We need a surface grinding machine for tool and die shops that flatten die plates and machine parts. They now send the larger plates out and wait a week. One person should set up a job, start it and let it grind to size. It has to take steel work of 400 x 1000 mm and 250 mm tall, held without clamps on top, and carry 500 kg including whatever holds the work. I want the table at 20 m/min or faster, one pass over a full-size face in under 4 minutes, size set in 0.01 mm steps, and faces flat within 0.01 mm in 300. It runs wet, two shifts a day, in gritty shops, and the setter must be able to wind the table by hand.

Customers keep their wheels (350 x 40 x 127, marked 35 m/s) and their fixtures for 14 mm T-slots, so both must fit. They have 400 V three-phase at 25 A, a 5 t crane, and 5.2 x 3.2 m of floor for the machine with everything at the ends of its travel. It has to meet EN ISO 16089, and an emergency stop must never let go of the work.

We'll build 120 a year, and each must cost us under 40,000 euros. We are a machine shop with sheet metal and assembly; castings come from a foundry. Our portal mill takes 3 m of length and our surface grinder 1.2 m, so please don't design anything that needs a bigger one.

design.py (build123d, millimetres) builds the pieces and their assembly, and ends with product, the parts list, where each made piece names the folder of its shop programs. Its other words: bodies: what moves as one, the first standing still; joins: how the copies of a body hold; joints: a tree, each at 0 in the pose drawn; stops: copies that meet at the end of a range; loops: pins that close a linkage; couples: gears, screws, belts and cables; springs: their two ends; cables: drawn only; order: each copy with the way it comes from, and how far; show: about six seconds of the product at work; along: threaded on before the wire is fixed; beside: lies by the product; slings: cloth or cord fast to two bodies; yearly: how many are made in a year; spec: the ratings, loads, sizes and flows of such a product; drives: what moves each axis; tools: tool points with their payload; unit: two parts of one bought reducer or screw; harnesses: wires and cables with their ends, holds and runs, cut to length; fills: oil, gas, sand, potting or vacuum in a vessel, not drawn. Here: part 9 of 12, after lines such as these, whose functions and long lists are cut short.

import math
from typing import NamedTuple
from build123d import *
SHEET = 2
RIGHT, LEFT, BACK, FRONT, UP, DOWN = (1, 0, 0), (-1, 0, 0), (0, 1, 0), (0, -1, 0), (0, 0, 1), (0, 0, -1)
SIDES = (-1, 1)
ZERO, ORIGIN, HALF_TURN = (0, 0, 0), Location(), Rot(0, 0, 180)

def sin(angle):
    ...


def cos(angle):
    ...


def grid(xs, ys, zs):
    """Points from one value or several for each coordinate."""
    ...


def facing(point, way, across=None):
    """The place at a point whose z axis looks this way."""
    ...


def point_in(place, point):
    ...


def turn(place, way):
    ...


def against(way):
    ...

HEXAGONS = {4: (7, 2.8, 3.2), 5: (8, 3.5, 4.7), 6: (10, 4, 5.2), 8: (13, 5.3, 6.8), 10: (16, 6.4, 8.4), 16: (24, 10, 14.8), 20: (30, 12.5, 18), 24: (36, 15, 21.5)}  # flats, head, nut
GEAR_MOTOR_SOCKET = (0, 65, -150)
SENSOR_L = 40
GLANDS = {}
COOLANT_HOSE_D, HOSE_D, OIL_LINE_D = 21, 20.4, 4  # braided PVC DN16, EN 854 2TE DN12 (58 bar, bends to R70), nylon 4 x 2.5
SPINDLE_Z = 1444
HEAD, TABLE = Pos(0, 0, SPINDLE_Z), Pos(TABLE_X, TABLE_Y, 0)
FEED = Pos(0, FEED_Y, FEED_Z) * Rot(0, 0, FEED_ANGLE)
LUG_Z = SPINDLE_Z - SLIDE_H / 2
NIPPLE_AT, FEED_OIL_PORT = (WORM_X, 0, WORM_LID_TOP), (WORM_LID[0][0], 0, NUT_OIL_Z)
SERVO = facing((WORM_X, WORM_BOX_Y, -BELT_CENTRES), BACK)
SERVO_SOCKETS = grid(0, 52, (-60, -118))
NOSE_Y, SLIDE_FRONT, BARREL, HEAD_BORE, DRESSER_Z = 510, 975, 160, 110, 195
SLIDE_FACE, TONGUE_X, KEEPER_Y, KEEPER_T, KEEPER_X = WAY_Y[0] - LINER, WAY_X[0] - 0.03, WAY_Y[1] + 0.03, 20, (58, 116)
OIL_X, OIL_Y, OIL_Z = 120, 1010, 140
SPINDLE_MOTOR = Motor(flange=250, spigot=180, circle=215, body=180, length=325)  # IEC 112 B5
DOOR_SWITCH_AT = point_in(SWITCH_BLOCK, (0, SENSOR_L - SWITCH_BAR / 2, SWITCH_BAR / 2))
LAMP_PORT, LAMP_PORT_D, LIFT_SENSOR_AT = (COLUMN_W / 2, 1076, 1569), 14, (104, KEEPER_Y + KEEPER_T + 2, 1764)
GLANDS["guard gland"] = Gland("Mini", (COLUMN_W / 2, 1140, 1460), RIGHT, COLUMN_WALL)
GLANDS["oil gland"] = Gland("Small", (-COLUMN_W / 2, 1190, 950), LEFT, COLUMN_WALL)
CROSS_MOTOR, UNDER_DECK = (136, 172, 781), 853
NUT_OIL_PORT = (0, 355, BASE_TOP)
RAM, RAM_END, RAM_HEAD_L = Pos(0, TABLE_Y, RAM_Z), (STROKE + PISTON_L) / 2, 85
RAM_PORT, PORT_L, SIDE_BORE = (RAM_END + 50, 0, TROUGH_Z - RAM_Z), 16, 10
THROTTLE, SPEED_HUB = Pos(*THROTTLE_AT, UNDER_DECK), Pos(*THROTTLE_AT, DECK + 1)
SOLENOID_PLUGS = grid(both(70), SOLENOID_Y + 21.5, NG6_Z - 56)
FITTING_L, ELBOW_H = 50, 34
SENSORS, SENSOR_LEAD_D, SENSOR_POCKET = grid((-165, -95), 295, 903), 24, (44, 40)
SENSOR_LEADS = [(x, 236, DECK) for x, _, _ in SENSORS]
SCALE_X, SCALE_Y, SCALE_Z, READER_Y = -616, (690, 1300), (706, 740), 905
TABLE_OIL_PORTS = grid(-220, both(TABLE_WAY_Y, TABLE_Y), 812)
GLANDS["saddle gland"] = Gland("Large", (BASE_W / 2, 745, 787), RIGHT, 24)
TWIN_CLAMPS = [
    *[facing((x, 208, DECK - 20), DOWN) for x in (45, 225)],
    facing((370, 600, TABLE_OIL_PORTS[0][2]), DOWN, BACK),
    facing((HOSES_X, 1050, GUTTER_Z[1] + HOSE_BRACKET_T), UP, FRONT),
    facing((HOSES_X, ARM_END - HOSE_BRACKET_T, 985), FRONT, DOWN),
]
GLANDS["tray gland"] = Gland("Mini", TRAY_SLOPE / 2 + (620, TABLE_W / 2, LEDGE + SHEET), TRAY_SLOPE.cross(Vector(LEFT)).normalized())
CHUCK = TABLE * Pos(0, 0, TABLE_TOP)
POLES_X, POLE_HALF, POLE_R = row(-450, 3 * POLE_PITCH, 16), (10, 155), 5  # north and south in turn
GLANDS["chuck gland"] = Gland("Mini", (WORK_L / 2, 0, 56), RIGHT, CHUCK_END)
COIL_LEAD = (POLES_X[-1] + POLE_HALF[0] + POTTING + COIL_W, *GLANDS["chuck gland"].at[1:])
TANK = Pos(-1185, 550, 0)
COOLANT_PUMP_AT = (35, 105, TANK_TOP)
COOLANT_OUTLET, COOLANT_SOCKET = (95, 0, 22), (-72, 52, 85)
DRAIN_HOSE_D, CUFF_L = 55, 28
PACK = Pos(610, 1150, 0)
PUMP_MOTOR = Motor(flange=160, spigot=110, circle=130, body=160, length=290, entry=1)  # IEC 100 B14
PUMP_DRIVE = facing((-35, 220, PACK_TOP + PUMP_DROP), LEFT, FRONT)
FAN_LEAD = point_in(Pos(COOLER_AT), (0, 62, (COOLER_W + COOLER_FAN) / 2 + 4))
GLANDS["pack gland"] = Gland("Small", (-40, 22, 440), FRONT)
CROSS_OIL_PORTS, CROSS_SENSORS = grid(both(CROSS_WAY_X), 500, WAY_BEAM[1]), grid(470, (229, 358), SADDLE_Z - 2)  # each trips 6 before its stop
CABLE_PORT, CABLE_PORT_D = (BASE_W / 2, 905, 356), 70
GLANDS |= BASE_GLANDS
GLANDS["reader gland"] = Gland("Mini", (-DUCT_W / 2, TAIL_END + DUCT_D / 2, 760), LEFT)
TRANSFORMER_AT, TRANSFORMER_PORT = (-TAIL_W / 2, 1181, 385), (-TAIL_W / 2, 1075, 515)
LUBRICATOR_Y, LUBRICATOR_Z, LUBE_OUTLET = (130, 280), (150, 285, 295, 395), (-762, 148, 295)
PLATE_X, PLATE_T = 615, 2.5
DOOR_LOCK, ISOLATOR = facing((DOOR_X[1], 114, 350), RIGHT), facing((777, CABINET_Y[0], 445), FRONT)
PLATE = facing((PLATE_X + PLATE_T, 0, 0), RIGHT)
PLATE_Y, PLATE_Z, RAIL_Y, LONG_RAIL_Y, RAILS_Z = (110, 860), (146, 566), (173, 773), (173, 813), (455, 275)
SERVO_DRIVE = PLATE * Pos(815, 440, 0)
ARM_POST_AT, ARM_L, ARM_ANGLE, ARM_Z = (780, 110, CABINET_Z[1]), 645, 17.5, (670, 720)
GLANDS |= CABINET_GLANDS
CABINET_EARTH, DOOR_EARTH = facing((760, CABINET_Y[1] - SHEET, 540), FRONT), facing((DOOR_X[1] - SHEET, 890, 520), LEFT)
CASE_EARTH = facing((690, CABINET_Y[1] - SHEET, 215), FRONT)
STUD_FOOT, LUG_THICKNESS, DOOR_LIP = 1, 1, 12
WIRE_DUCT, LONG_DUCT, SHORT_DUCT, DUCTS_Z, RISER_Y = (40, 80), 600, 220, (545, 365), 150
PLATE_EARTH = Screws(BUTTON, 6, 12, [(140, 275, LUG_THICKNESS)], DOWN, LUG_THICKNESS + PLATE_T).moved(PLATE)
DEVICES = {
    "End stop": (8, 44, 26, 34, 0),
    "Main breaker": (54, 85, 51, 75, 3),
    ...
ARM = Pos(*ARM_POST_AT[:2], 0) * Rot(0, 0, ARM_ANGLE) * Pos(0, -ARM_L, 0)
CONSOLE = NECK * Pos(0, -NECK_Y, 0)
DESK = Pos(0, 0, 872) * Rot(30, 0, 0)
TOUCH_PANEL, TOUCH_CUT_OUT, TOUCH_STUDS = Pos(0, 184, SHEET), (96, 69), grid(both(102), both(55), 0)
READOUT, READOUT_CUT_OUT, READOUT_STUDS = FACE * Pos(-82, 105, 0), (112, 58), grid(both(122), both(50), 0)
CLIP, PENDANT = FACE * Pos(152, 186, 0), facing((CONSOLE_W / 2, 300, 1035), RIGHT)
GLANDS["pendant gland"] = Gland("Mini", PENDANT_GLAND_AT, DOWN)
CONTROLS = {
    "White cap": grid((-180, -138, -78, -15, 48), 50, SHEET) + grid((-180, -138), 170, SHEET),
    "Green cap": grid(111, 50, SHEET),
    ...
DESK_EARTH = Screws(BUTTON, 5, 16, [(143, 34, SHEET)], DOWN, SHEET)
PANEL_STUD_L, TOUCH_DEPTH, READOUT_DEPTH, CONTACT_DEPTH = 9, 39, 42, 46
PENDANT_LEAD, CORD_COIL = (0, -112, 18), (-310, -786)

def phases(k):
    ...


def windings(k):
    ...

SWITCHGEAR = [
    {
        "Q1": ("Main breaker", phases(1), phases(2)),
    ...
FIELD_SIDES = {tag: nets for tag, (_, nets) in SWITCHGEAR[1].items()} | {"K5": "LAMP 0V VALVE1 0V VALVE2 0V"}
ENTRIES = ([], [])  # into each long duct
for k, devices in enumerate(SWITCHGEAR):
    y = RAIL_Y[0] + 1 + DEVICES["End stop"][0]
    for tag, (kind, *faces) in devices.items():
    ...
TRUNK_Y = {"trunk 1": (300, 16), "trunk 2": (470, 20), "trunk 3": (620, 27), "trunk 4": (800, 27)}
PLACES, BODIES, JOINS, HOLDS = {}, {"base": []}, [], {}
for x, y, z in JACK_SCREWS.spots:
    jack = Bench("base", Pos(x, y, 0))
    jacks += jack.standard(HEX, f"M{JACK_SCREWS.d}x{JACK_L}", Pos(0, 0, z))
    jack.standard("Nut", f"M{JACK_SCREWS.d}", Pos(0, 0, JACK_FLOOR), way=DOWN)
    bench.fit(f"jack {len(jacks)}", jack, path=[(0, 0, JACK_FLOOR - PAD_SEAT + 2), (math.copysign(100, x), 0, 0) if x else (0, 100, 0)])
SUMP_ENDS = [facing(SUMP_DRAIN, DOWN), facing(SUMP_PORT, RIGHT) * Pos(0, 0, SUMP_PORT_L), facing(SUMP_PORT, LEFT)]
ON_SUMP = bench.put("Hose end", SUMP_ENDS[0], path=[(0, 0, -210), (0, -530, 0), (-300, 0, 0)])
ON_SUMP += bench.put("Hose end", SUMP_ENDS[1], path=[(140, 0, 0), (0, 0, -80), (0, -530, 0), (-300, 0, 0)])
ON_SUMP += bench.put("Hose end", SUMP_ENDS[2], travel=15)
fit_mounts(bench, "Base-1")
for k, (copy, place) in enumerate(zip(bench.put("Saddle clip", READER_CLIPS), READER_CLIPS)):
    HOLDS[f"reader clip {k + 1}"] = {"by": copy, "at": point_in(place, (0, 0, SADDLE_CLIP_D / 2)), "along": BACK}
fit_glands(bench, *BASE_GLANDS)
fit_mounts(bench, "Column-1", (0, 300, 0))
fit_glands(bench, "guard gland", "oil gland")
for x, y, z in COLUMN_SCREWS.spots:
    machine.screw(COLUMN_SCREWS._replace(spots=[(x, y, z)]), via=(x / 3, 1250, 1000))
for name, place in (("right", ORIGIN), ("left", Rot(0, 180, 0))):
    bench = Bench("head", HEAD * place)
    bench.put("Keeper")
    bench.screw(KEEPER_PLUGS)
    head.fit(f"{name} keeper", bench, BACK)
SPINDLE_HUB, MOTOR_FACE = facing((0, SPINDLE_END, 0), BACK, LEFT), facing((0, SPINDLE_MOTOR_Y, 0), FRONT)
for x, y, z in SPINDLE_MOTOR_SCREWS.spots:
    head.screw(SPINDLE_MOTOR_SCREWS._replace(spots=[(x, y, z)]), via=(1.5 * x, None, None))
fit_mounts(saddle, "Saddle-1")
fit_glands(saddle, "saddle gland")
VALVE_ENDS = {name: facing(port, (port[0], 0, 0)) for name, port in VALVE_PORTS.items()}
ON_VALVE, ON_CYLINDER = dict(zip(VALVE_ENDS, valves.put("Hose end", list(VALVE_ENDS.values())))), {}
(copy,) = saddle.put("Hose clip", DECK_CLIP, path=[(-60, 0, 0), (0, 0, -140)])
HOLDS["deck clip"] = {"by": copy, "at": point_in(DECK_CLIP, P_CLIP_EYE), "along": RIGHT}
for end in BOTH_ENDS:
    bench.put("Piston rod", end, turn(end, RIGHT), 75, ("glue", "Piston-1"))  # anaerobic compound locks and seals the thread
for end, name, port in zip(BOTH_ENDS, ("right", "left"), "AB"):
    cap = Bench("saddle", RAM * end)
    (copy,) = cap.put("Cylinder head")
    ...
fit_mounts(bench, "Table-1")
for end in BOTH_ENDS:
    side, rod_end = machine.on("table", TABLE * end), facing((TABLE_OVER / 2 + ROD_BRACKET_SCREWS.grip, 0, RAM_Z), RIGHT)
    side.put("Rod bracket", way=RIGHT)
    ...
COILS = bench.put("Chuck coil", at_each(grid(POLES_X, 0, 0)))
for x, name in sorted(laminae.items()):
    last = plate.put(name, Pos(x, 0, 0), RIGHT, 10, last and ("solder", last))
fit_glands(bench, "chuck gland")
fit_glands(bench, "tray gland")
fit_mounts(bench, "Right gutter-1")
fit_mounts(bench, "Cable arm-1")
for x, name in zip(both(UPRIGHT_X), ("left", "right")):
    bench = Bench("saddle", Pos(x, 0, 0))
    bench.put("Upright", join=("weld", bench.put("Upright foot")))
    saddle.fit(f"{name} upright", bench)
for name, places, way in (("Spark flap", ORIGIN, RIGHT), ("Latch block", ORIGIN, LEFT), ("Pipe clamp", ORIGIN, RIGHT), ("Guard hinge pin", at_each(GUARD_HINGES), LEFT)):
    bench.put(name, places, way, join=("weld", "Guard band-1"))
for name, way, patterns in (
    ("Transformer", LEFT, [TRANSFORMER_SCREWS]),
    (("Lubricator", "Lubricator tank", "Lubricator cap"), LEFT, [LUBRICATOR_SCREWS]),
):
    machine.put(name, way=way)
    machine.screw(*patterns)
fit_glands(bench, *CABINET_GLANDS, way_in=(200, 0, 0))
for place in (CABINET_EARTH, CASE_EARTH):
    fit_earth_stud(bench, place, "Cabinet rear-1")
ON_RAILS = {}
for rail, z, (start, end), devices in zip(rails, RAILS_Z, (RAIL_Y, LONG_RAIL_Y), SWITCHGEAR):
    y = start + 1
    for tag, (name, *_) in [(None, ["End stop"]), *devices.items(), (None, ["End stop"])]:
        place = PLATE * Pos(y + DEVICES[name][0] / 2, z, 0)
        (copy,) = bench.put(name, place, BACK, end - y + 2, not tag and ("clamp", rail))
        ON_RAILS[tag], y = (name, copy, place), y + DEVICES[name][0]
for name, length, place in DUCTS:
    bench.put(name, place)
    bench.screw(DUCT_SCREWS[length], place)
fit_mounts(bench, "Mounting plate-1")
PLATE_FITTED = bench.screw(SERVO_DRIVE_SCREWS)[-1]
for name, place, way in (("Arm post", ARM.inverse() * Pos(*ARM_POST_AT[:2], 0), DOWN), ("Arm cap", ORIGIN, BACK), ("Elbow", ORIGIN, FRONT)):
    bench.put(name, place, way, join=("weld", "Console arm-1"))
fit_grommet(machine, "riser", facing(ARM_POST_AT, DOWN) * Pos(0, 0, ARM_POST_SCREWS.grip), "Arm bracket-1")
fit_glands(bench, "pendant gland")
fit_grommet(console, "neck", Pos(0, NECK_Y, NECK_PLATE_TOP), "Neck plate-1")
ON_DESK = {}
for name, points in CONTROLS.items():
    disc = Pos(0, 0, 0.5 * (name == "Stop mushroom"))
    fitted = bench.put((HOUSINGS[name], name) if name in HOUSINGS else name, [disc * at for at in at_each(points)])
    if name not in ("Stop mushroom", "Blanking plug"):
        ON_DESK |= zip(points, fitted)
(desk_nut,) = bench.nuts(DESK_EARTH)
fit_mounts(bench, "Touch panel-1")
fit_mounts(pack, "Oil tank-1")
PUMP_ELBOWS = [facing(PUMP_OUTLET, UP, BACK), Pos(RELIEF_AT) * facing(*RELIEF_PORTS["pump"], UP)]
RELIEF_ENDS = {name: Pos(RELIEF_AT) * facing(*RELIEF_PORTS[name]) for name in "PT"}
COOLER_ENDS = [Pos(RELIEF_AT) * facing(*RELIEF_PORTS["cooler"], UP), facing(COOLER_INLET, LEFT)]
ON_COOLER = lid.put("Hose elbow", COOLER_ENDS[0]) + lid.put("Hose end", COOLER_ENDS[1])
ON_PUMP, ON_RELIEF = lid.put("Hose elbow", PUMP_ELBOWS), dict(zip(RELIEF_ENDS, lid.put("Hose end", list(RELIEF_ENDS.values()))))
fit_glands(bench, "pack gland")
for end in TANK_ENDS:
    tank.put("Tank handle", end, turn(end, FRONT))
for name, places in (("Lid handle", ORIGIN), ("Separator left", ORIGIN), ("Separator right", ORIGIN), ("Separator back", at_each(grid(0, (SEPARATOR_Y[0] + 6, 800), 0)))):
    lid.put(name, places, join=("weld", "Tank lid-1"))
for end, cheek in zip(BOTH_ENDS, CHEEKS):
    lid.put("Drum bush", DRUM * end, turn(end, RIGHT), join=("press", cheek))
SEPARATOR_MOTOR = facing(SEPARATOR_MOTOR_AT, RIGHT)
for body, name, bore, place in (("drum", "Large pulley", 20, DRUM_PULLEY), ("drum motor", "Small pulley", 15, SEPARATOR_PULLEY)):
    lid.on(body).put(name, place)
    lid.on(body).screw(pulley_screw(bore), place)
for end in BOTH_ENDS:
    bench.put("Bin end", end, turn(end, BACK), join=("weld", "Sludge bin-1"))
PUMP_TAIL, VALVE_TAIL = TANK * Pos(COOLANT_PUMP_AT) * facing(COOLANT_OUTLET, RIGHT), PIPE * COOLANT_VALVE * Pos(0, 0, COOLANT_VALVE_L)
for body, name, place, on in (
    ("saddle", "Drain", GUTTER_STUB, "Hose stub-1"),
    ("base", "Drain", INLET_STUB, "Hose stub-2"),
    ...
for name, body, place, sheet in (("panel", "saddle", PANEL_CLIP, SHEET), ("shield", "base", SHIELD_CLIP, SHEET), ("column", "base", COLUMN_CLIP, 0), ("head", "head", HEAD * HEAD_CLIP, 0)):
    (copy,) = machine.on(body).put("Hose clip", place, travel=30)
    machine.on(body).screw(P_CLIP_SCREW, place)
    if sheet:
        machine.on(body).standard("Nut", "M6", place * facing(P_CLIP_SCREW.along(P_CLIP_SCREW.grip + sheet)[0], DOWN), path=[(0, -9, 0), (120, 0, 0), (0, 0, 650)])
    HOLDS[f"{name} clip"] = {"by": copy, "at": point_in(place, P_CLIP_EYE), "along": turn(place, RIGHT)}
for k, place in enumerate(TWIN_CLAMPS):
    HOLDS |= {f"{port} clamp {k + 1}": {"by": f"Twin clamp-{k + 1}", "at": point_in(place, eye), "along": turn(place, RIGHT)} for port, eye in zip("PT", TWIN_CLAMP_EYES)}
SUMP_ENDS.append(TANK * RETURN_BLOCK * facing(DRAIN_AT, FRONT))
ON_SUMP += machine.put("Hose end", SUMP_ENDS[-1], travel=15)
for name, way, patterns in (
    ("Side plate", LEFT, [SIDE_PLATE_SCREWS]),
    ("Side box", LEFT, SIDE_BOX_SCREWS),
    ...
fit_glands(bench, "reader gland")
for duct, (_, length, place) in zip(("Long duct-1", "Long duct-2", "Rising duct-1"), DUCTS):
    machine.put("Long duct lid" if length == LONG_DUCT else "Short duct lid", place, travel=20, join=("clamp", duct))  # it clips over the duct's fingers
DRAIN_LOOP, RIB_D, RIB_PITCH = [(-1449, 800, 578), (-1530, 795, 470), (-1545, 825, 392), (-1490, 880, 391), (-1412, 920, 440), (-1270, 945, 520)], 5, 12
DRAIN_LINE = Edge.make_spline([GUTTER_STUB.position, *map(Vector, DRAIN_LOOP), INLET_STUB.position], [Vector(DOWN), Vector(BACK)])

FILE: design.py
def along_drain(d, count, radius=0, turns=0):
    """A strand along the hose, or wound round it; the saddle carries its upper end."""
    points, side = [], Vector(BACK)
    for k in range(count + 1):
        way = DRAIN_LINE % (k / count)
        side, angle = (side - way * side.dot(way)).normalized(), 360 * turns * k / count
        out = side * cos(angle) + way.cross(side) * sin(angle)
        heading = (way * DRAIN_LINE.length + way.cross(out) * math.tau * radius * turns).normalized()
        points.append(["base" if k or turns else "saddle", *[tuple(round(c, 2) for c in v) for v in (DRAIN_LINE @ (k / count) + out * radius, heading)]])
    return {"d": d, "finish": "#0a6fd1 plastic", "through": points}


RIB_TURNS = round(DRAIN_LINE.length / RIB_PITCH)
DRAIN_HOSE = [along_drain(DRAIN_HOSE_D - 2, 10), along_drain(RIB_D, 4 * RIB_TURNS, DRAIN_HOSE_D / 2 - 1, RIB_TURNS)]


# ---------------------------------------------------------------- Wiring, hoses and oil lines

HARNESSES = []
# The free lengths from hold to hold, in the order of the runs
CUT_LENGTHS = {
    "Mains": [160, 240],
    "Door bond": [270],
    "Case bond": [265],
    "Power pack": [310, 275, 465, 460, 355, 425],
    "Machine": [
        180, 155, 190, 340, 180, 235, 230, 56, 460, 645, 660, 370, 570, 410, 395, 220, 600, 210, 675, 155, 185, 225, 295, 455, 280, 135, 425, 1770,
        190, 380, 1425, 150, 280, 275, 300, 245, 585, 835, 420, 455, 470, 305, 140, 155, 175, 135, 150, 140, 65, 285, 155, 120, 125, 150, 125, 75, 80, 110,
        140, 115, 115, 80, 150, 125, 135, 225, 85, 215, 225, 235, 190, 200, 170, 210, 180, 115, 225, 150, 425, 315, 300, 310,
    ],
    "Lamp": [100],
    "Cross front": [220, 175],
    "Cross rear": [310],
    "Guard shut": [105, 205, 632],
    "Cross reader": [360, 225, 685, 165],
    "Pendant": [55, 1040],
    "Positions": [75],
    "Saddle": [38, 1170, 165, 235, 360, 365, 335, 325, 130, 370, 145, 355, 230, 280, 330, 395, 940, 125, 325, 39, 485, 295, 395, 230, 400],
    "Stroke 1": [230],
    "Stroke 2": [220],
    "Hose A": [153, 745],
    "Hose B": [435],
    "Hose P": [202, 181, 505, 466, 312, 1218],
    "Hose T": [205, 181, 550, 466, 312, 1218],
    "Pump hose": [170],
    "Cooler hose": [184],
    "Coolant": [790, 850, 600, 640, 532],
    "Sump hose": [190],
    "Sump drain": [325],
    "Lubrication": [
        220, 215, 255, 165, 495, 425, 315, 430, 180, 295, 580, 190, 210, 390, 295, 315, 390, 460, 295, 210, 390, 300, 390, 315, 395, 340, 395, 520,
        230, 230, 425,
    ],
}


class Harness(dict):
    def __init__(self, name, after):
        super().__init__(name=name, after=after, ends={}, holds={}, runs=[], wires=[], cables=[])
        self.lengths = iter(CUT_LENGTHS.get(name, []))
        HARNESSES.append(self)

    def end(self, name, on, at, out, by="lead", place=ORIGIN, across=None, **more):
        self["ends"][name] = {**({"on": on} if on else {}), "by": by, "at": point_in(place, at), "out": turn(place, out), **({"row": turn(place, across)} if across else {}), **more}
        return name

    def terminals(self, name, tag, side, first, count, poles=None):
        """Neighbouring terminals on the upper (1) or lower (-1) face of a device on the rails."""
        kind, copy, place = ON_RAILS[tag]
        width, height, _, _, usual = DEVICES[kind]
        pitch = width / (poles or usual)
        return self.end(name, copy, (pitch * (first + count / 2) - width / 2, side * height / 2, TERMINAL_DEPTH), (0, side, 0), "screw", place, RIGHT, pitch=round(pitch, 2))

    def field(self, tag, nets, name):
        """The lower side of a terminal block, where these nets stand in a row."""
        standing, nets = FIELD_SIDES[tag].split(), nets.split()
        return self.terminals(f"{tag} {name}", tag, -1, next(k for k in range(len(standing)) if standing[k : k + len(nets)] == nets), len(nets))

    def breakout(self, name, at, along, place=ORIGIN, **more):
        self["holds"][name] = {"at": point_in(place, at), "along": turn(place, along), **more}
        return name

    def run(self, first, *rest, **more):
        via = [first]
        for item in rest:
            via += [next(self.lengths, 0), item] if isinstance(via[-1], str) else [item]
        self["holds"] |= {name: HOLDS[name] for name in via if isinstance(name, str) and name in HOLDS}
        self["runs"].append({"via": via, **more})

    def cable(self, kind, start, end, nets, amps, **more):
        colours = iter(CORE_COLOURS * 3)
        cores = [[net, str(k + 1), str(k + 1), "green-yellow" if net == "PE" else next(colours), amps * (net != "PE")] for k, net in enumerate(nets.split())]
        self["cables"].append({"kind": kind, "from": start, "to": end, **({"cores": cores} if cores else {"amps": amps}), **more})

    def to_trunk(self, start):
        y = self["ends"][start]["at"][1]
        self.run(start, next(name for name, (place, _) in TRUNK_Y.items() if place > y + 50))
        return start


TERMINAL_DEPTH, CORE_COLOURS = 34, ["brown", "black", "grey", "blue", "white", "red", "violet", "orange"]
SENSOR_CABLE, SCALE_CABLE, MOTOR_CABLE = "3x0.5 chain cable", "8x0.14 screened chain cable", "4x0.75 chain cable"
WIRED, MAINS_AMPS = "Coolant clip-2", 18

# In the cabinet each net runs from terminal to terminal through the ducts
panel, nets, stations = Harness("Switchgear", PLATE_FITTED), {}, {z: {} for z in DUCTS_Z}


def into_duct(end, standing, z):
    y = min(round(panel["ends"][end]["at"][1]), round(ENTRIES[0][-1]))
    y = next((near for near in stations[z] if abs(near - y) < 10), y)
    stations[z].setdefault(y, []).append(end)
    for net, k in {net: k for k, net in enumerate(standing.split())}.items():  # within a block, like nets are bridged
        nets.setdefault(net, []).append(((z, y if z == DUCTS_Z[0] else -y), f"{end}.{k + 1}"))


for k, devices in enumerate(SWITCHGEAR):
    for tag, (kind, *faces) in devices.items():
        for n, standing in enumerate(faces):
            into_duct(panel.terminals(f"{tag} {('upper', 'lower')[n]}", tag, SIDES[1 - n], 0, len(standing.split())), standing, DUCTS_Z[k + n])
into_duct(panel.end("drive", "Servo drive-1", (0, 70, 70), BACK, "screw", SERVO_DRIVE, RIGHT, pitch=7), "9L 9N PE PULSE DIR 0V SAFE STO1 STO2", DUCTS_Z[0])
corners = [panel.breakout(f"corner {z}", (RISER_Y, z, TERMINAL_DEPTH), BACK, PLATE) for z in DUCTS_Z]
for k, (z, found) in enumerate(stations.items()):
    names = [panel.breakout(f"duct {z} {y}", (y, z, TERMINAL_DEPTH), RIGHT, PLATE) for y in sorted(found)]
    for before, name, y in zip([corners[k], *names], names, sorted(found)):
        panel.run(before, name, dressed=True, **{"in": f"Long duct-{k + 1}"})
        for end in found[y]:
            entry = min(panel["ends"][end]["at"][1], RAIL_Y[1])
            panel.run(end, *[point_in(PLATE, (entry, z, TERMINAL_DEPTH))][: entry > y + 20], name, dressed=True)
panel.run(*corners, dressed=True, **{"in": "Rising duct-1"})
for side, corner, z, standing in ((1, corners[0], DUCTS_Z[0], phases(1)), (-1, corners[1], DUCTS_Z[1], "L1 L2 L3")):
    end = panel.end(f"isolator {z}", "Isolator-1", (0, 36 * side, -50), (0, side, 0), "screw", ISOLATOR, RIGHT, pitch=14, after="@mounting plate")
    panel.run(end, (ISOLATOR.position.X, 72, z), (PLATE_X + 35, 100, z), corner, dressed=True)
    for k, net in enumerate(standing.split()):
        nets[net].append(((z, 0), f"{end}.{k + 1}"))
panel.run(panel.end("plate", "Mounting plate-1", PLATE_EARTH.along(LUG_THICKNESS)[0], UP, "ring M6", across=RIGHT), corners[1], dressed=True)
nets["PE"].append(((DUCTS_Z[1], 0), "plate.1"))
# By the net's first letters: wire and amps
WIRE_SIZES = [
    (("PE",), "2.5 mm2 green-yellow", 0),
    (("10", "11", "CHUCK"), "1 mm2 red", 2.8),
    (("L1", "L2", "L3", "1L", "2L"), "4 mm2 black", MAINS_AMPS),
    (("3L", "U1", "V1", "W1"), "2.5 mm2 black", 8.4),
    (("4L", "U2", "V2", "W2", "7L"), "1 mm2 black", 4.9),
    (("5L", "6L", "U", "V3", "V4", "V6", "W"), "1 mm2 black", 0.6),
    (("8", "9"), "1 mm2 red", 5),
    (("+24V", "0V", "SAFE"), "0.75 mm2 blue", 4),
    (("",), "0.5 mm2 blue", 1.3),
]
for net, pins in nets.items():
    pins = [pin for _, pin in sorted(pins)]
    panel["wires"] += [[net, a, b, *next(rest for starts, *rest in WIRE_SIZES if net.startswith(starts))] for a, b in zip(pins, pins[1:])]
for net, terminal in (("8N", "X1 upper.4"), ("0V", "X1 upper.5"), ("10N", "X5 upper.4")):  # one pole of each secondary circuit is earthed
    panel["wires"].append([f"{net}>PE", min(nets[net])[1], terminal, "1.5 mm2 green-yellow"])

mains = Harness("Mains", WIRED)
mains.run(mains.field("X1", "L1 L2 L3 PE", "mains"), "mains gland", mains.end("supply", None, (690, 330, 12), FRONT, "open"))
mains.cable("4x4 cable", "X1 mains", "supply", "L1 L2 L3 PE", MAINS_AMPS)

bond = Harness("Door bond", "@cabinet door")
bond.run(bond.end("case", "Earth stud-1", (0, 0, STUD_FOOT), FRONT, "ring M5", CABINET_EARTH, UP), (810, 935, 420), bond.end("door", "Earth stud-3", (0, 0, STUD_FOOT), BACK, "ring M5", DOOR_EARTH, UP))
bond["wires"].append(["PE", "case.1", "door.1", "2.5 mm2 green-yellow flex"])
bond = Harness("Case bond", WIRED)
bond.run(bond.terminals("X5 case", "X5", -1, 8, 1), (670, 860, 195), bond.end("case", "Earth stud-2", (0, 0, STUD_FOOT), LEFT, "ring M5", CASE_EARTH, UP))
bond["wires"].append(["PE", "X5 case.1", "case.1", "4 mm2 green-yellow"])

PUMP_LOOP = [(755, 1115, 140), "pack tie 1", (985, 1165, 118), (1050, 1195, 188), (975, 1165, 255), "pack tie 2", (700, 1100, 330), (590, 1070, 420)]
pump = Harness("Power pack", WIRED)
pump.end("motor", "Pump motor-1", PUMP_MOTOR.socket(), BACK, "screw", PACK * PUMP_DRIVE, pitch=3, after="@tank top")
pump.run(pump.field("X5", f"{windings(2)} PE", "pump"), (705, 780, 215), "pump gland", *PUMP_LOOP, "pack gland", (572, 1228, 480), (585, 1240, 585), (635, 1245, 630), "motor")
pump.cable("4x1.5 rubber cable", "X5 pump", "motor", f"{windings(2)} PE", 4.9, d=9.8)
pump.run("motor", (700, 1330, 650), (720, 1510, 655), pump.end("fan", "Oil cooler-1", FAN_LEAD, UP, place=PACK, after="@tank top"))
pump.cable("4x0.75 cable", "motor", "fan", f"{windings(2)} PE", 0.1)

# To base, column, coolant unit and console
loom = Harness("Machine", WIRED)
loom.breakout("inside", (440, 885, 300), LEFT)
loom.breakout("port", CABLE_PORT, LEFT)
loom.breakout("under feed", (50, 1030, 252), BACK)
loom.run(*TRUNK_Y, (690, 890, 240), (680, 905, 340), "port", "inside", "right rib", cover="ties")
loom.run("right rib", "tail", "under feed", cover="ties")
loom.run("right rib", "left rib", cover="ties")
loom.run("under feed", (-10, 1085, 270), (-120, 1130, 310), (-135, 1300, 420), "left riser", (-135, 1295, 850), "left wall", (-160, 1300, 1420), (-170, 1240, 1420), "left loop", cover="ties")
loom.run("under feed", (110, 1140, 290), (135, 1300, 420), "right riser", (135, 1295, 850), "right wall", "right top", (199, 1305, 1520), "lamp clip", cover="ties")


def feed_cable(harness, tag, nets, kind, amps, end, *way, **more):
    """From a terminal block to an end; way: from the hold where it leaves the bundle."""
    start = harness.field(tag, nets, end)
    harness.run(*way, end, **more)
    harness.cable(kind, start, end, nets, amps)
    return start


TERMINAL_BOX = {"by": "fitting", "pitch": 1}  # the cable enters the unit by its gland
loom.end("spindle motor", "Spindle motor-1", SPINDLE_MOTOR.socket(), FRONT, place=HEAD * MOTOR_FACE, **TERMINAL_BOX)
loom.end("coolant pump", "Coolant pump-1", COOLANT_SOCKET, BACK, place=TANK * Pos(COOLANT_PUMP_AT), **TERMINAL_BOX)
loom.end("separator", "Separator motor-1", GEAR_MOTOR_SOCKET, DOWN, place=TANK * SEPARATOR_MOTOR, **TERMINAL_BOX)
loom.end("lubricator", "Lubricator-1", (-690, LUBRICATOR_Y[1] - 4, 360), BACK, **TERMINAL_BOX)
loom.end("transformer", "Transformer-1", (0, 88, 134), BACK, "screw", facing(TRANSFORMER_AT, LEFT, FRONT), RIGHT, pitch=8)
OVER_LID = [(-560, 1130, 415), (-820, 1340, 405), (-1050, 1405, 416), (-1290, 1405, 416), (-1335, 1300, 416), (-1325, 1060, 416), (-1250, 880, 420)]
for cable in (
    ("X2", f"{windings(1)} PE", "4x2.5 chain cable", 8.4, "spindle motor", "left loop", (-30, 1260, 1150)),
    ("X3", "7L1 7L2 8L 8N 10L 10N PE", "7x1 cable", 5, "transformer", "under feed", (10, 1080, 300), (-70, 1070, 420), (-150, *TRANSFORMER_PORT[1:]), (-290, *TRANSFORMER_PORT[1:])),
):
    loom.to_trunk(feed_cable(loom, *cable))
loom.run("left rib", "left bay 1", "left bay 2", "left bay 3", "lubricator gland")
loom.to_trunk(feed_cable(loom, "X1", "9L 9N PE", "3x0.75 cable", 0.2, "lubricator", "lubricator gland", (-690, 330, 430), cover="conduit 8"))
loom.run("left rib", "coolant gland")
loom.to_trunk(feed_cable(loom, "X2", f"{windings(3)} PE", MOTOR_CABLE, 0.4, "coolant pump", "coolant gland", *OVER_LID, cover="conduit 10"))
loom.run("left rib", "separator gland")
loom.run("separator gland", (-520, 1130, 425), (-800, 1360, 420), (-1050, 1425, 420), (-1240, 1425, 430), (-1320, 1400, 520), (-1310, 1350, 700), "separator", cover="conduit 10")
loom.cable(MOTOR_CABLE, loom.to_trunk(loom.field("X4", f"PE {windings(6)}", "separator")), "separator", f"PE {windings(6)}", 0.2)

PLUG = {"fitted_in_place": True, "keyed": "labelled"}
for socket, (name, by, plug, depth, kind, nets, amps) in zip(
    SERVO_SOCKETS,
    [("servo", "screw", "M17", 70, "4x1 screened cable", f"{windings(5)} PE", 5.1), ("encoder", "D-sub 9", "M12 8", 130, SCALE_CABLE, "", 0.1)],
):
    loom.run(loom.end(f"drive {name}", "Servo drive-1", (0, -70, depth), FRONT, by, SERVO_DRIVE, RIGHT, **({"pitch": 7} if nets else PLUG)), (PLATE_X + depth + 10, 860, 265), "port")
    loom.run("under feed", point_in(FEED * SERVO, Vector(socket) + (0, 130, -10)), loom.end(name, "Servo motor-1", socket, BACK, plug, FEED * SERVO, RIGHT))
    loom.cable(kind, f"drive {name}", name, nets, amps)

# Through the arm
loom.run("trunk 1", (700, 220, 190), (770, 130, 300), "riser", cover="ties")
loom.run("riser", *[point_in(ARM, (0, y, sum(ARM_Z) / 2)) for y in (ARM_L - 60, 60)], "neck", cover="braid")
_, controller, CONTROLLER = ON_RAILS["A1"]
for name, by, u in (("desk", "D-sub 25", -50), ("network", "RJ45", 0), ("pendant", "D-sub 9", 40)):
    loom.run(loom.end(f"A1 {name}", controller, (u, 0, DEVICES["Controller"][3]), UP, by, CONTROLLER, RIGHT, **PLUG), "riser", **({"cover": "sleeve"} if name == "desk" else {}))
loom.run("neck", loom.end("network", "Touch panel-1", (40, 184 + TOUCH_CUT_OUT[1], -22), BACK, "RJ45", CONSOLE * DESK, RIGHT, **PLUG))
loom.cable("Cat6", "A1 network", "network", "", 0.1, d=5.5)
loom.run("neck", "desk right", loom.end("stop", "Emergency stop-1", Vector(CONTROLS["Stop mushroom"][0]) + (0, 0, 0.5 - CONTACT_DEPTH), DOWN, "screw", CONSOLE * DESK, RIGHT, pitch=3))

loom.cable("4x0.25 cable", loom.to_trunk(loom.terminals("A2 stop", "A2", -1, 0, 4)), "stop", "STOP11 STOP12 STOP21 STOP22", 0.1)
loom.run("desk right", point_in(CONSOLE * DESK, (143, 80, -20)), loom.end("desk earth", desk_nut, DESK_EARTH.along(SHEET + HEXAGONS[5][2])[0], BACK, "ring M5", CONSOLE * DESK, DOWN))
loom["wires"].append(["PE", f"{loom.to_trunk(loom.terminals('X1 console', 'X1', -1, 4, 1))}.1", "desk earth.1", "1.5 mm2 green-yellow"])
loom.run("neck", "desk left")
loom.run("desk left", loom.end("touch panel", "Touch panel-1", (-85, 184, SHEET - TOUCH_DEPTH), DOWN, "screw", CONSOLE * DESK, BACK, pitch=5))
loom["wires"] += [[net, f"A1 desk.{k + 1}", f"touch panel.{k + 1}", "AWG22 blue", 0.8] for k, net in enumerate(("+24V", "0V"))]
loom.run("desk left", loom.end("readout", "Readout-1", (-80, -READOUT_CUT_OUT[1], -25), FRONT, "screw", CONSOLE * READOUT, RIGHT, pitch=5))
loom["wires"] += [[net, f"touch panel.{k + 1}", f"readout.{k + 1}", "AWG22 blue", 0.4] for k, net in enumerate(("+24V", "0V"))]
common, spare_pin = "touch panel.1", len(ON_DESK) + 3
for k, (point, copy) in enumerate(sorted(ON_DESK.items())):
    end = loom.end(f"S{k + 1}", copy, Vector(point) - (0, 0, CONTACT_DEPTH), DOWN, "screw", CONSOLE * DESK, RIGHT, pitch=8, after=copy)  # wired before the desk is screwed down
    loom.run("desk left" if point[0] < 0 else "desk right", end)
    loom["wires"] += [["+24V", common, f"{end}.1", "AWG22 blue", 0.2], [f"DESK{k + 1}", f"A1 desk.{k + 3}", f"{end}.2", "AWG22 white", 0.02]]
    common = f"{end}.1"
    if copy.startswith("Potentiometer"):
        loom["wires"].append(["0V", "readout.2", f"{end}.3", "AWG22 blue", 0.01])
    elif point in CONTROLS["Selector knob"]:
        loom["wires"].append([f"DESK{k + 1}B", f"A1 desk.{spare_pin}", f"{end}.3", "AWG22 white", 0.02])
        spare_pin += 1


def own_lead(loom, name, on, at, out, way, plug, *cable, **more):
    """A unit's lead is drawn in along its way and meets the loom in a plug pair. plug: its kind, its place, the way to the unit, and the loom's way from its last hold."""
    by, point, toward, *arrival = plug
    lead = Harness(name.capitalize(), WIRED)
    lead.run(lead.end("plug", None, point, toward, by, mates=f"{loom['name']}.{name}", **PLUG, **more), *way, lead.end("unit", on, at, out))
    lead.cable(cable[0], "plug", "unit", *cable[1:])
    loom.run(*arrival, loom.end(name, None, point, against(toward), by, mates=f"{lead['name']}.plug", keyed="labelled", **more))


loom.run("inside", "right bay 1", "right bay 2")
own_lead(loom, "lamp", "Lamp arm-1", LAMP_PORT, LEFT, [], ("M8 3", (165, 1160, LAMP_PORT[2]), FRONT, "lamp clip"), "2x0.5 cable", "LAMP 0V", 2.1)
loom.cable("2x0.5 cable", loom.to_trunk(loom.field("K5", "LAMP 0V", "lamp")), "lamp", "LAMP 0V", 2.1)
GUARD_WAY = ["guard gland", (285, 1095, 1480), "guard clip", (205, 860, 1545), (115, 690, 1550), (DOOR_SWITCH_AT[0], NOSE_Y + 20, SPINDLE_Z + DOOR_SWITCH_AT[2])]
for k, (name, copy, face, out, way, plug) in enumerate(
    [
        ("cross front", 1, CROSS_SENSORS[0], DOWN, ["front lintel", (462, 232, 590)], ((430, 400, 380), UP, "right bay 2")),
        ("cross rear", 2, CROSS_SENSORS[1], DOWN, [], ((460, 440, 380), UP, "right bay 2")),
        ("head top", 3, LIFT_SENSOR_AT, BACK, ["lamp clip", (195, 1180, 1590), "top clip", (170, 1140, 1725), (135, 1165, 1764)], None),
    ]
):
    sensor, nets = (f"Proximity switch-{copy}", Vector(face) + Vector(out) * SENSOR_L, out), f"+24V 0V INPUT{k + 1}"
    if plug:
        own_lead(loom, name, *sensor, way, ("M8 3", *plug), SENSOR_CABLE, nets, 0.1)
    else:
        loom.run(*way, loom.end(name, *sensor))
    loom.cable(SENSOR_CABLE, loom.to_trunk(loom.terminals(f"A1 {name}", "A1", -1, 4 * k + 2, 3)), name, nets, 0.1)
GUARD_CABLE, GUARD_NETS = "4x0.34 chain cable", "+24V2 0V GUARD1 GUARD2"
own_lead(loom, "guard shut", "Guard switch-1", point_in(HEAD * Pos(0, SENSOR_L, 0), DOOR_SWITCH_AT), BACK, GUARD_WAY, ("M8 4", (165, 1225, 1460), FRONT, "right top"), GUARD_CABLE, GUARD_NETS, 0.1)
loom.cable(GUARD_CABLE, loom.to_trunk(loom.terminals("A2 guard", "A2", -1, 4, 4)), "guard shut", GUARD_NETS, 0.1)
OVER_BASE = [(-80, 1335, 940), (-70, 1365, 850), "reader gland", (-250, 1375, 700), "reader clip 2", (-300, 1020, 640), (-590, 1020, 600), "reader clip 1", (-618, 905, 605)]
own_lead(loom, "cross reader", "Cross reader-1", (SCALE_X - 11, READER_Y - 33, 682), DOWN, OVER_BASE, ("M12 8", (-105, 1295, 800), UP, "left riser"), f"{SCALE_CABLE}, grey", "", 0.1)
loom.run("left loop", (-160, 1250, 1150), loom.end("lift reader", "Lift reader-1", (-122, 1102, LUG_Z + 6), BACK))
for k, name in enumerate(("lift", "cross")):
    loom.run("neck", point_in(CONSOLE, (-60, 300, 960)), loom.end(f"{name} readout", "Readout-1", (50 * k - 25, -READOUT_CUT_OUT[1], -25), FRONT, "D-sub 9", CONSOLE * READOUT, RIGHT, **PLUG))
    loom.cable(SCALE_CABLE, f"{name} reader", f"{name} readout", "", 0.1)
PENDANT_LOOP = [(755, -450, 620), (765, -445, 410), (870, -430, 235), (1030, -405, 145), (1150, -405, 180)]
PENDANT_END = point_in(CONSOLE * PENDANT, (0, CORD_COIL[1], PENDANT_LEAD[2])), turn(CONSOLE * PENDANT, (0, -sin(35), -cos(35)))
PENDANT_PLUG = ("M12 8", tuple(Vector(HOLDS["pendant gland"]["at"]) + (0, 0, 95)), DOWN, "neck")
own_lead(loom, "pendant", "Pendant cord-1", *PENDANT_END, ["pendant gland", *PENDANT_LOOP], PENDANT_PLUG, SCALE_CABLE, "", 0.1, body="console")
loom.cable(SCALE_CABLE, "A1 pendant", "pendant", "", 0.1)

# The readout passes both scales on to the control, which meters the cross step and reverses at the edges that are taught
lead = Harness("Positions", WIRED)
lead.end("readout", "Readout-1", (75, -READOUT_CUT_OUT[1], -25), FRONT, "D-sub 9", CONSOLE * READOUT, RIGHT, **PLUG)
lead.run("readout", lead.end("touch panel", "Touch panel-1", (-40, 184 + TOUCH_CUT_OUT[1], -22), BACK, "D-sub 9", CONSOLE * DESK, RIGHT, **PLUG))
lead.cable("4x0.14 screened cable", "readout", "touch panel", "", 0.1)

# To the saddle, in a hanging loop, and on to the chuck
loop = Harness("Saddle", WIRED)
loop.breakout("rear wall", Vector(GLANDS["loop gland"].at) - (0, 30, 0), BACK)
loop.run("rear wall", "loop gland", (805, 1075, 120), (900, 1105, 25), (1005, 1120, 170), (1010, 1135, 620), "arm end", (1005, 1070, 855), "arm root", (985, 890, 822), "gutter", (790, 862, 752), (745, 805, 735), (700, 752, 755), "saddle gland", cover="sleeve")
loop.run("saddle gland", (440, 740, 795), "beam right", cover="ties")
loop.run("beam right", "beam left", (-150, 735, 805), "roof", cover="ties")
loop.end("cross motor", "Cross motor-1", GEAR_MOTOR_SOCKET, DOWN, place=facing(CROSS_MOTOR, FRONT, DOWN), after="@cross motor", **TERMINAL_BOX)
loop.end("chuck", f"Chuck coil-{len(POLES_X)}", COIL_LEAD, RIGHT, "solder", CHUCK, pitch=2, after=COILS[-1])
CHUCK_WAY = [(440, 770, 800), (440, 790, 860), "chuck loop", (950, 790, 846), (1015, 783, 910), (950, 775, 975), "table", "tray gland", (540, 620, 1090), "chuck gland"]
cables = [("X5", f"{windings(4)} PE", MOTOR_CABLE, 0.2, "cross motor", "beam right", (200, 725, 805), "motor tie"), ("X3", "CHUCK1 CHUCK2 PE", "3x0.5 chain cable", 2.5, "chuck", "saddle gland", *CHUCK_WAY)]
for k, (plug, sensor, lead) in enumerate(zip(SOLENOID_PLUGS, SENSORS, SENSOR_LEADS)):
    valve = loop.end(f"valve {k + 1}", "Reversing valve-1", Vector(plug) + (14, 0, 14), RIGHT, place=THROTTLE, **TERMINAL_BOX)
    cables.append(("K5", f"VALVE{k + 1} 0V", "2x0.5 chain cable", 1.3, valve, "roof", (-200 + 62 * k, 400, 775)))
    stroke, nets, pair = f"stroke {k + 1}", f"+24V 0V STROKE{k + 1}", ("M8 3", (-115 + 25 * k, 390, 790), FRONT, "roof")
    own_lead(loop, stroke, f"Proximity switch-{k + 4}", Vector(sensor) - (0, SENSOR_L, 0), FRONT, [(*lead[:2], 850)], pair, SENSOR_CABLE, nets, 0.1, body="saddle")
    loop.run(loop.field("X4", nets, stroke), "rear wall")
    loop.cable(SENSOR_CABLE, f"X4 {stroke}", stroke, nets, 0.1)
for cable in cables:
    loop.run(feed_cable(loop, *cable), "rear wall")

# Hydraulic and coolant hoses
HOSE_MOUTH, ELBOW_MOUTH = Pos(0, 0, FITTING_L), facing((FITTING_L, 0, ELBOW_H), RIGHT)


def hose(name, laid, first, way, last, kind="hydraulic hose EN 854 2TE DN12, black", d=HOSE_D, joined=None):
    """first, last: a fitting and the place of its mouth; joined: the later step at which the last is screwed in."""
    line = Harness(name, laid)
    line.run(line.end("inlet", first[0], ZERO, UP, "fitting", first[1]), *way, line.end("outlet", last[0], ZERO, UP, "fitting", last[1], after=joined or laid))
    line.cable(kind, "inlet", "outlet", "", 0, d=d)


AT_VALVE = {port: (ON_VALVE[port], THROTTLE * place * HOSE_MOUTH) for port, place in VALVE_ENDS.items()}
for port, end, *way in (("A", ORIGIN, "deck clip", (200, 255, 842), (345, 370, 798), (480, 530, 797)), ("B", HALF_TURN, (-425, 330, 795), (-425, 450, 790))):
    hose(f"Hose {port}", "@cylinder", AT_VALVE[port], way, (ON_CYLINDER[port], RAM * end * facing(RAM_PORT, DOWN, LEFT) * ELBOW_MOUTH), joined=ON_CYLINDER[port])
for port, *turning in (("P", (335, 262, 812), (375, 370, 765), (365, 470, 770)), ("T", (358, 240, 812), (403, 365, 765), (393, 470, 768))):
    clamps = [f"{port} clamp {k + 1}" for k in range(len(TWIN_CLAMPS))]
    x, _, z = HOLDS[clamps[3]]["at"]
    way = [*clamps[:2], *turning, clamps[2], (x - 40, 745, 790), clamps[3], (x, 1190, z), clamps[4], (x, 1440, 1270), point_in(PACK * RELIEF_ENDS[port], (0, 0, 215))]
    hose(f"Hose {port}", "@valve block", AT_VALVE[port], way, (ON_RELIEF[port], PACK * RELIEF_ENDS[port] * HOSE_MOUTH), joined="@tank top")
AT_PUMP = [(copy, PACK * place * ELBOW_MOUTH) for copy, place in zip(ON_PUMP, PUMP_ELBOWS)]
hose("Pump hose", ON_RELIEF["T"], AT_PUMP[0], [], AT_PUMP[1])
hose("Cooler hose", ON_RELIEF["T"], (ON_COOLER[0], PACK * COOLER_ENDS[0] * ELBOW_MOUTH), [], (ON_COOLER[1], PACK * COOLER_ENDS[1] * HOSE_MOUTH))
COOLANT_WAY = [
    *[(-860, 690, 420), (-790, 830, 540), (-825, 868, 760), "panel clip", (-770, 900, 1200), (-650, 1060, 1290), (-520, 1075, 1140), "shield clip", (-270, 1110, 1230), (-250, 1170, 1420), "column clip"],
    *[(-235, 850, 1500), (-150, 690, 1500), "head clip", (-25, 560, 1771), (60, 510, 1850), (151, 470, 1877)],
]
hose("Coolant", WIRED, ("Coolant pump-1", PUMP_TAIL), COOLANT_WAY, ("Coolant valve-1", VALVE_TAIL), "braided PVC hose", COOLANT_HOSE_D)
AT_SUMP = [(copy, place * HOSE_MOUTH) for copy, place in zip(ON_SUMP, SUMP_ENDS)]
hose("Sump hose", ON_SUMP[2], AT_SUMP[0], [], AT_SUMP[1])
hose("Sump drain", ON_SUMP[3], AT_SUMP[2], [], AT_SUMP[3])

# Oil lines from the lubricator to the distributor, and on to each way and screw
oil = Harness("Lubrication", WIRED)
oil.run("oil rib 1", (-120, 680, 548), "oil rear 1", "oil rear 2", "oil shelf", (-75, 1295, 545), "oil riser", cover="ties")
oil.run("oil riser", (-70, 1280, 800), (-110, 1210, 930), "oil gland", (-370, 1170, 985), (-440, 1260, 950), "oil arm 1", (-445, 1240, 772), "oil arm 2", (-430, 810, 797), (-410, 720, 795), "oil roof", cover="spiral")
OIL_POINTS = [
    ("lubricator", Pos(LUBE_OUTLET), "oil left", "oil feed", (-480, 140, 420), *grid((-560, -600, -640), *GLANDS["feed gland"].at[1:]), (-720, 112, 378)),
    ("left cross way", facing(CROSS_OIL_PORTS[0], DOWN), "oil left", (-490, 490, 550)),
    ("ball nut", facing(NUT_OIL_PORT, DOWN), "oil rib 1", (-50, 650, 550), "oil middle", (0, 390, 590)),
    ("right cross way", facing(CROSS_OIL_PORTS[1], DOWN), "oil rib 1", "oil rib 2", (400, 650, 550), "oil right", (490, 490, 550)),
    *[(f"table way {k + 1}", facing(port, DOWN), "oil roof", (-320, 480 + 50 * k, 760), (port[0] - 25, port[1] + 10 - 30 * k, 750)) for k, port in enumerate(TABLE_OIL_PORTS)],
    ("feed screw", FEED * facing(FEED_OIL_PORT, LEFT), "oil riser", (-110, 1260, 700), (-160, 1160, 690)),
    ("column ways", HEAD * facing((0, KEEPER_Y, OIL_Z), BACK), "oil riser", (-60, 1270, 800), (-130, 1180, 960), "oil column 1", "oil column 2", "oil column 3", (-165, 1180, 1660), (-50, 1170, 1630)),
]
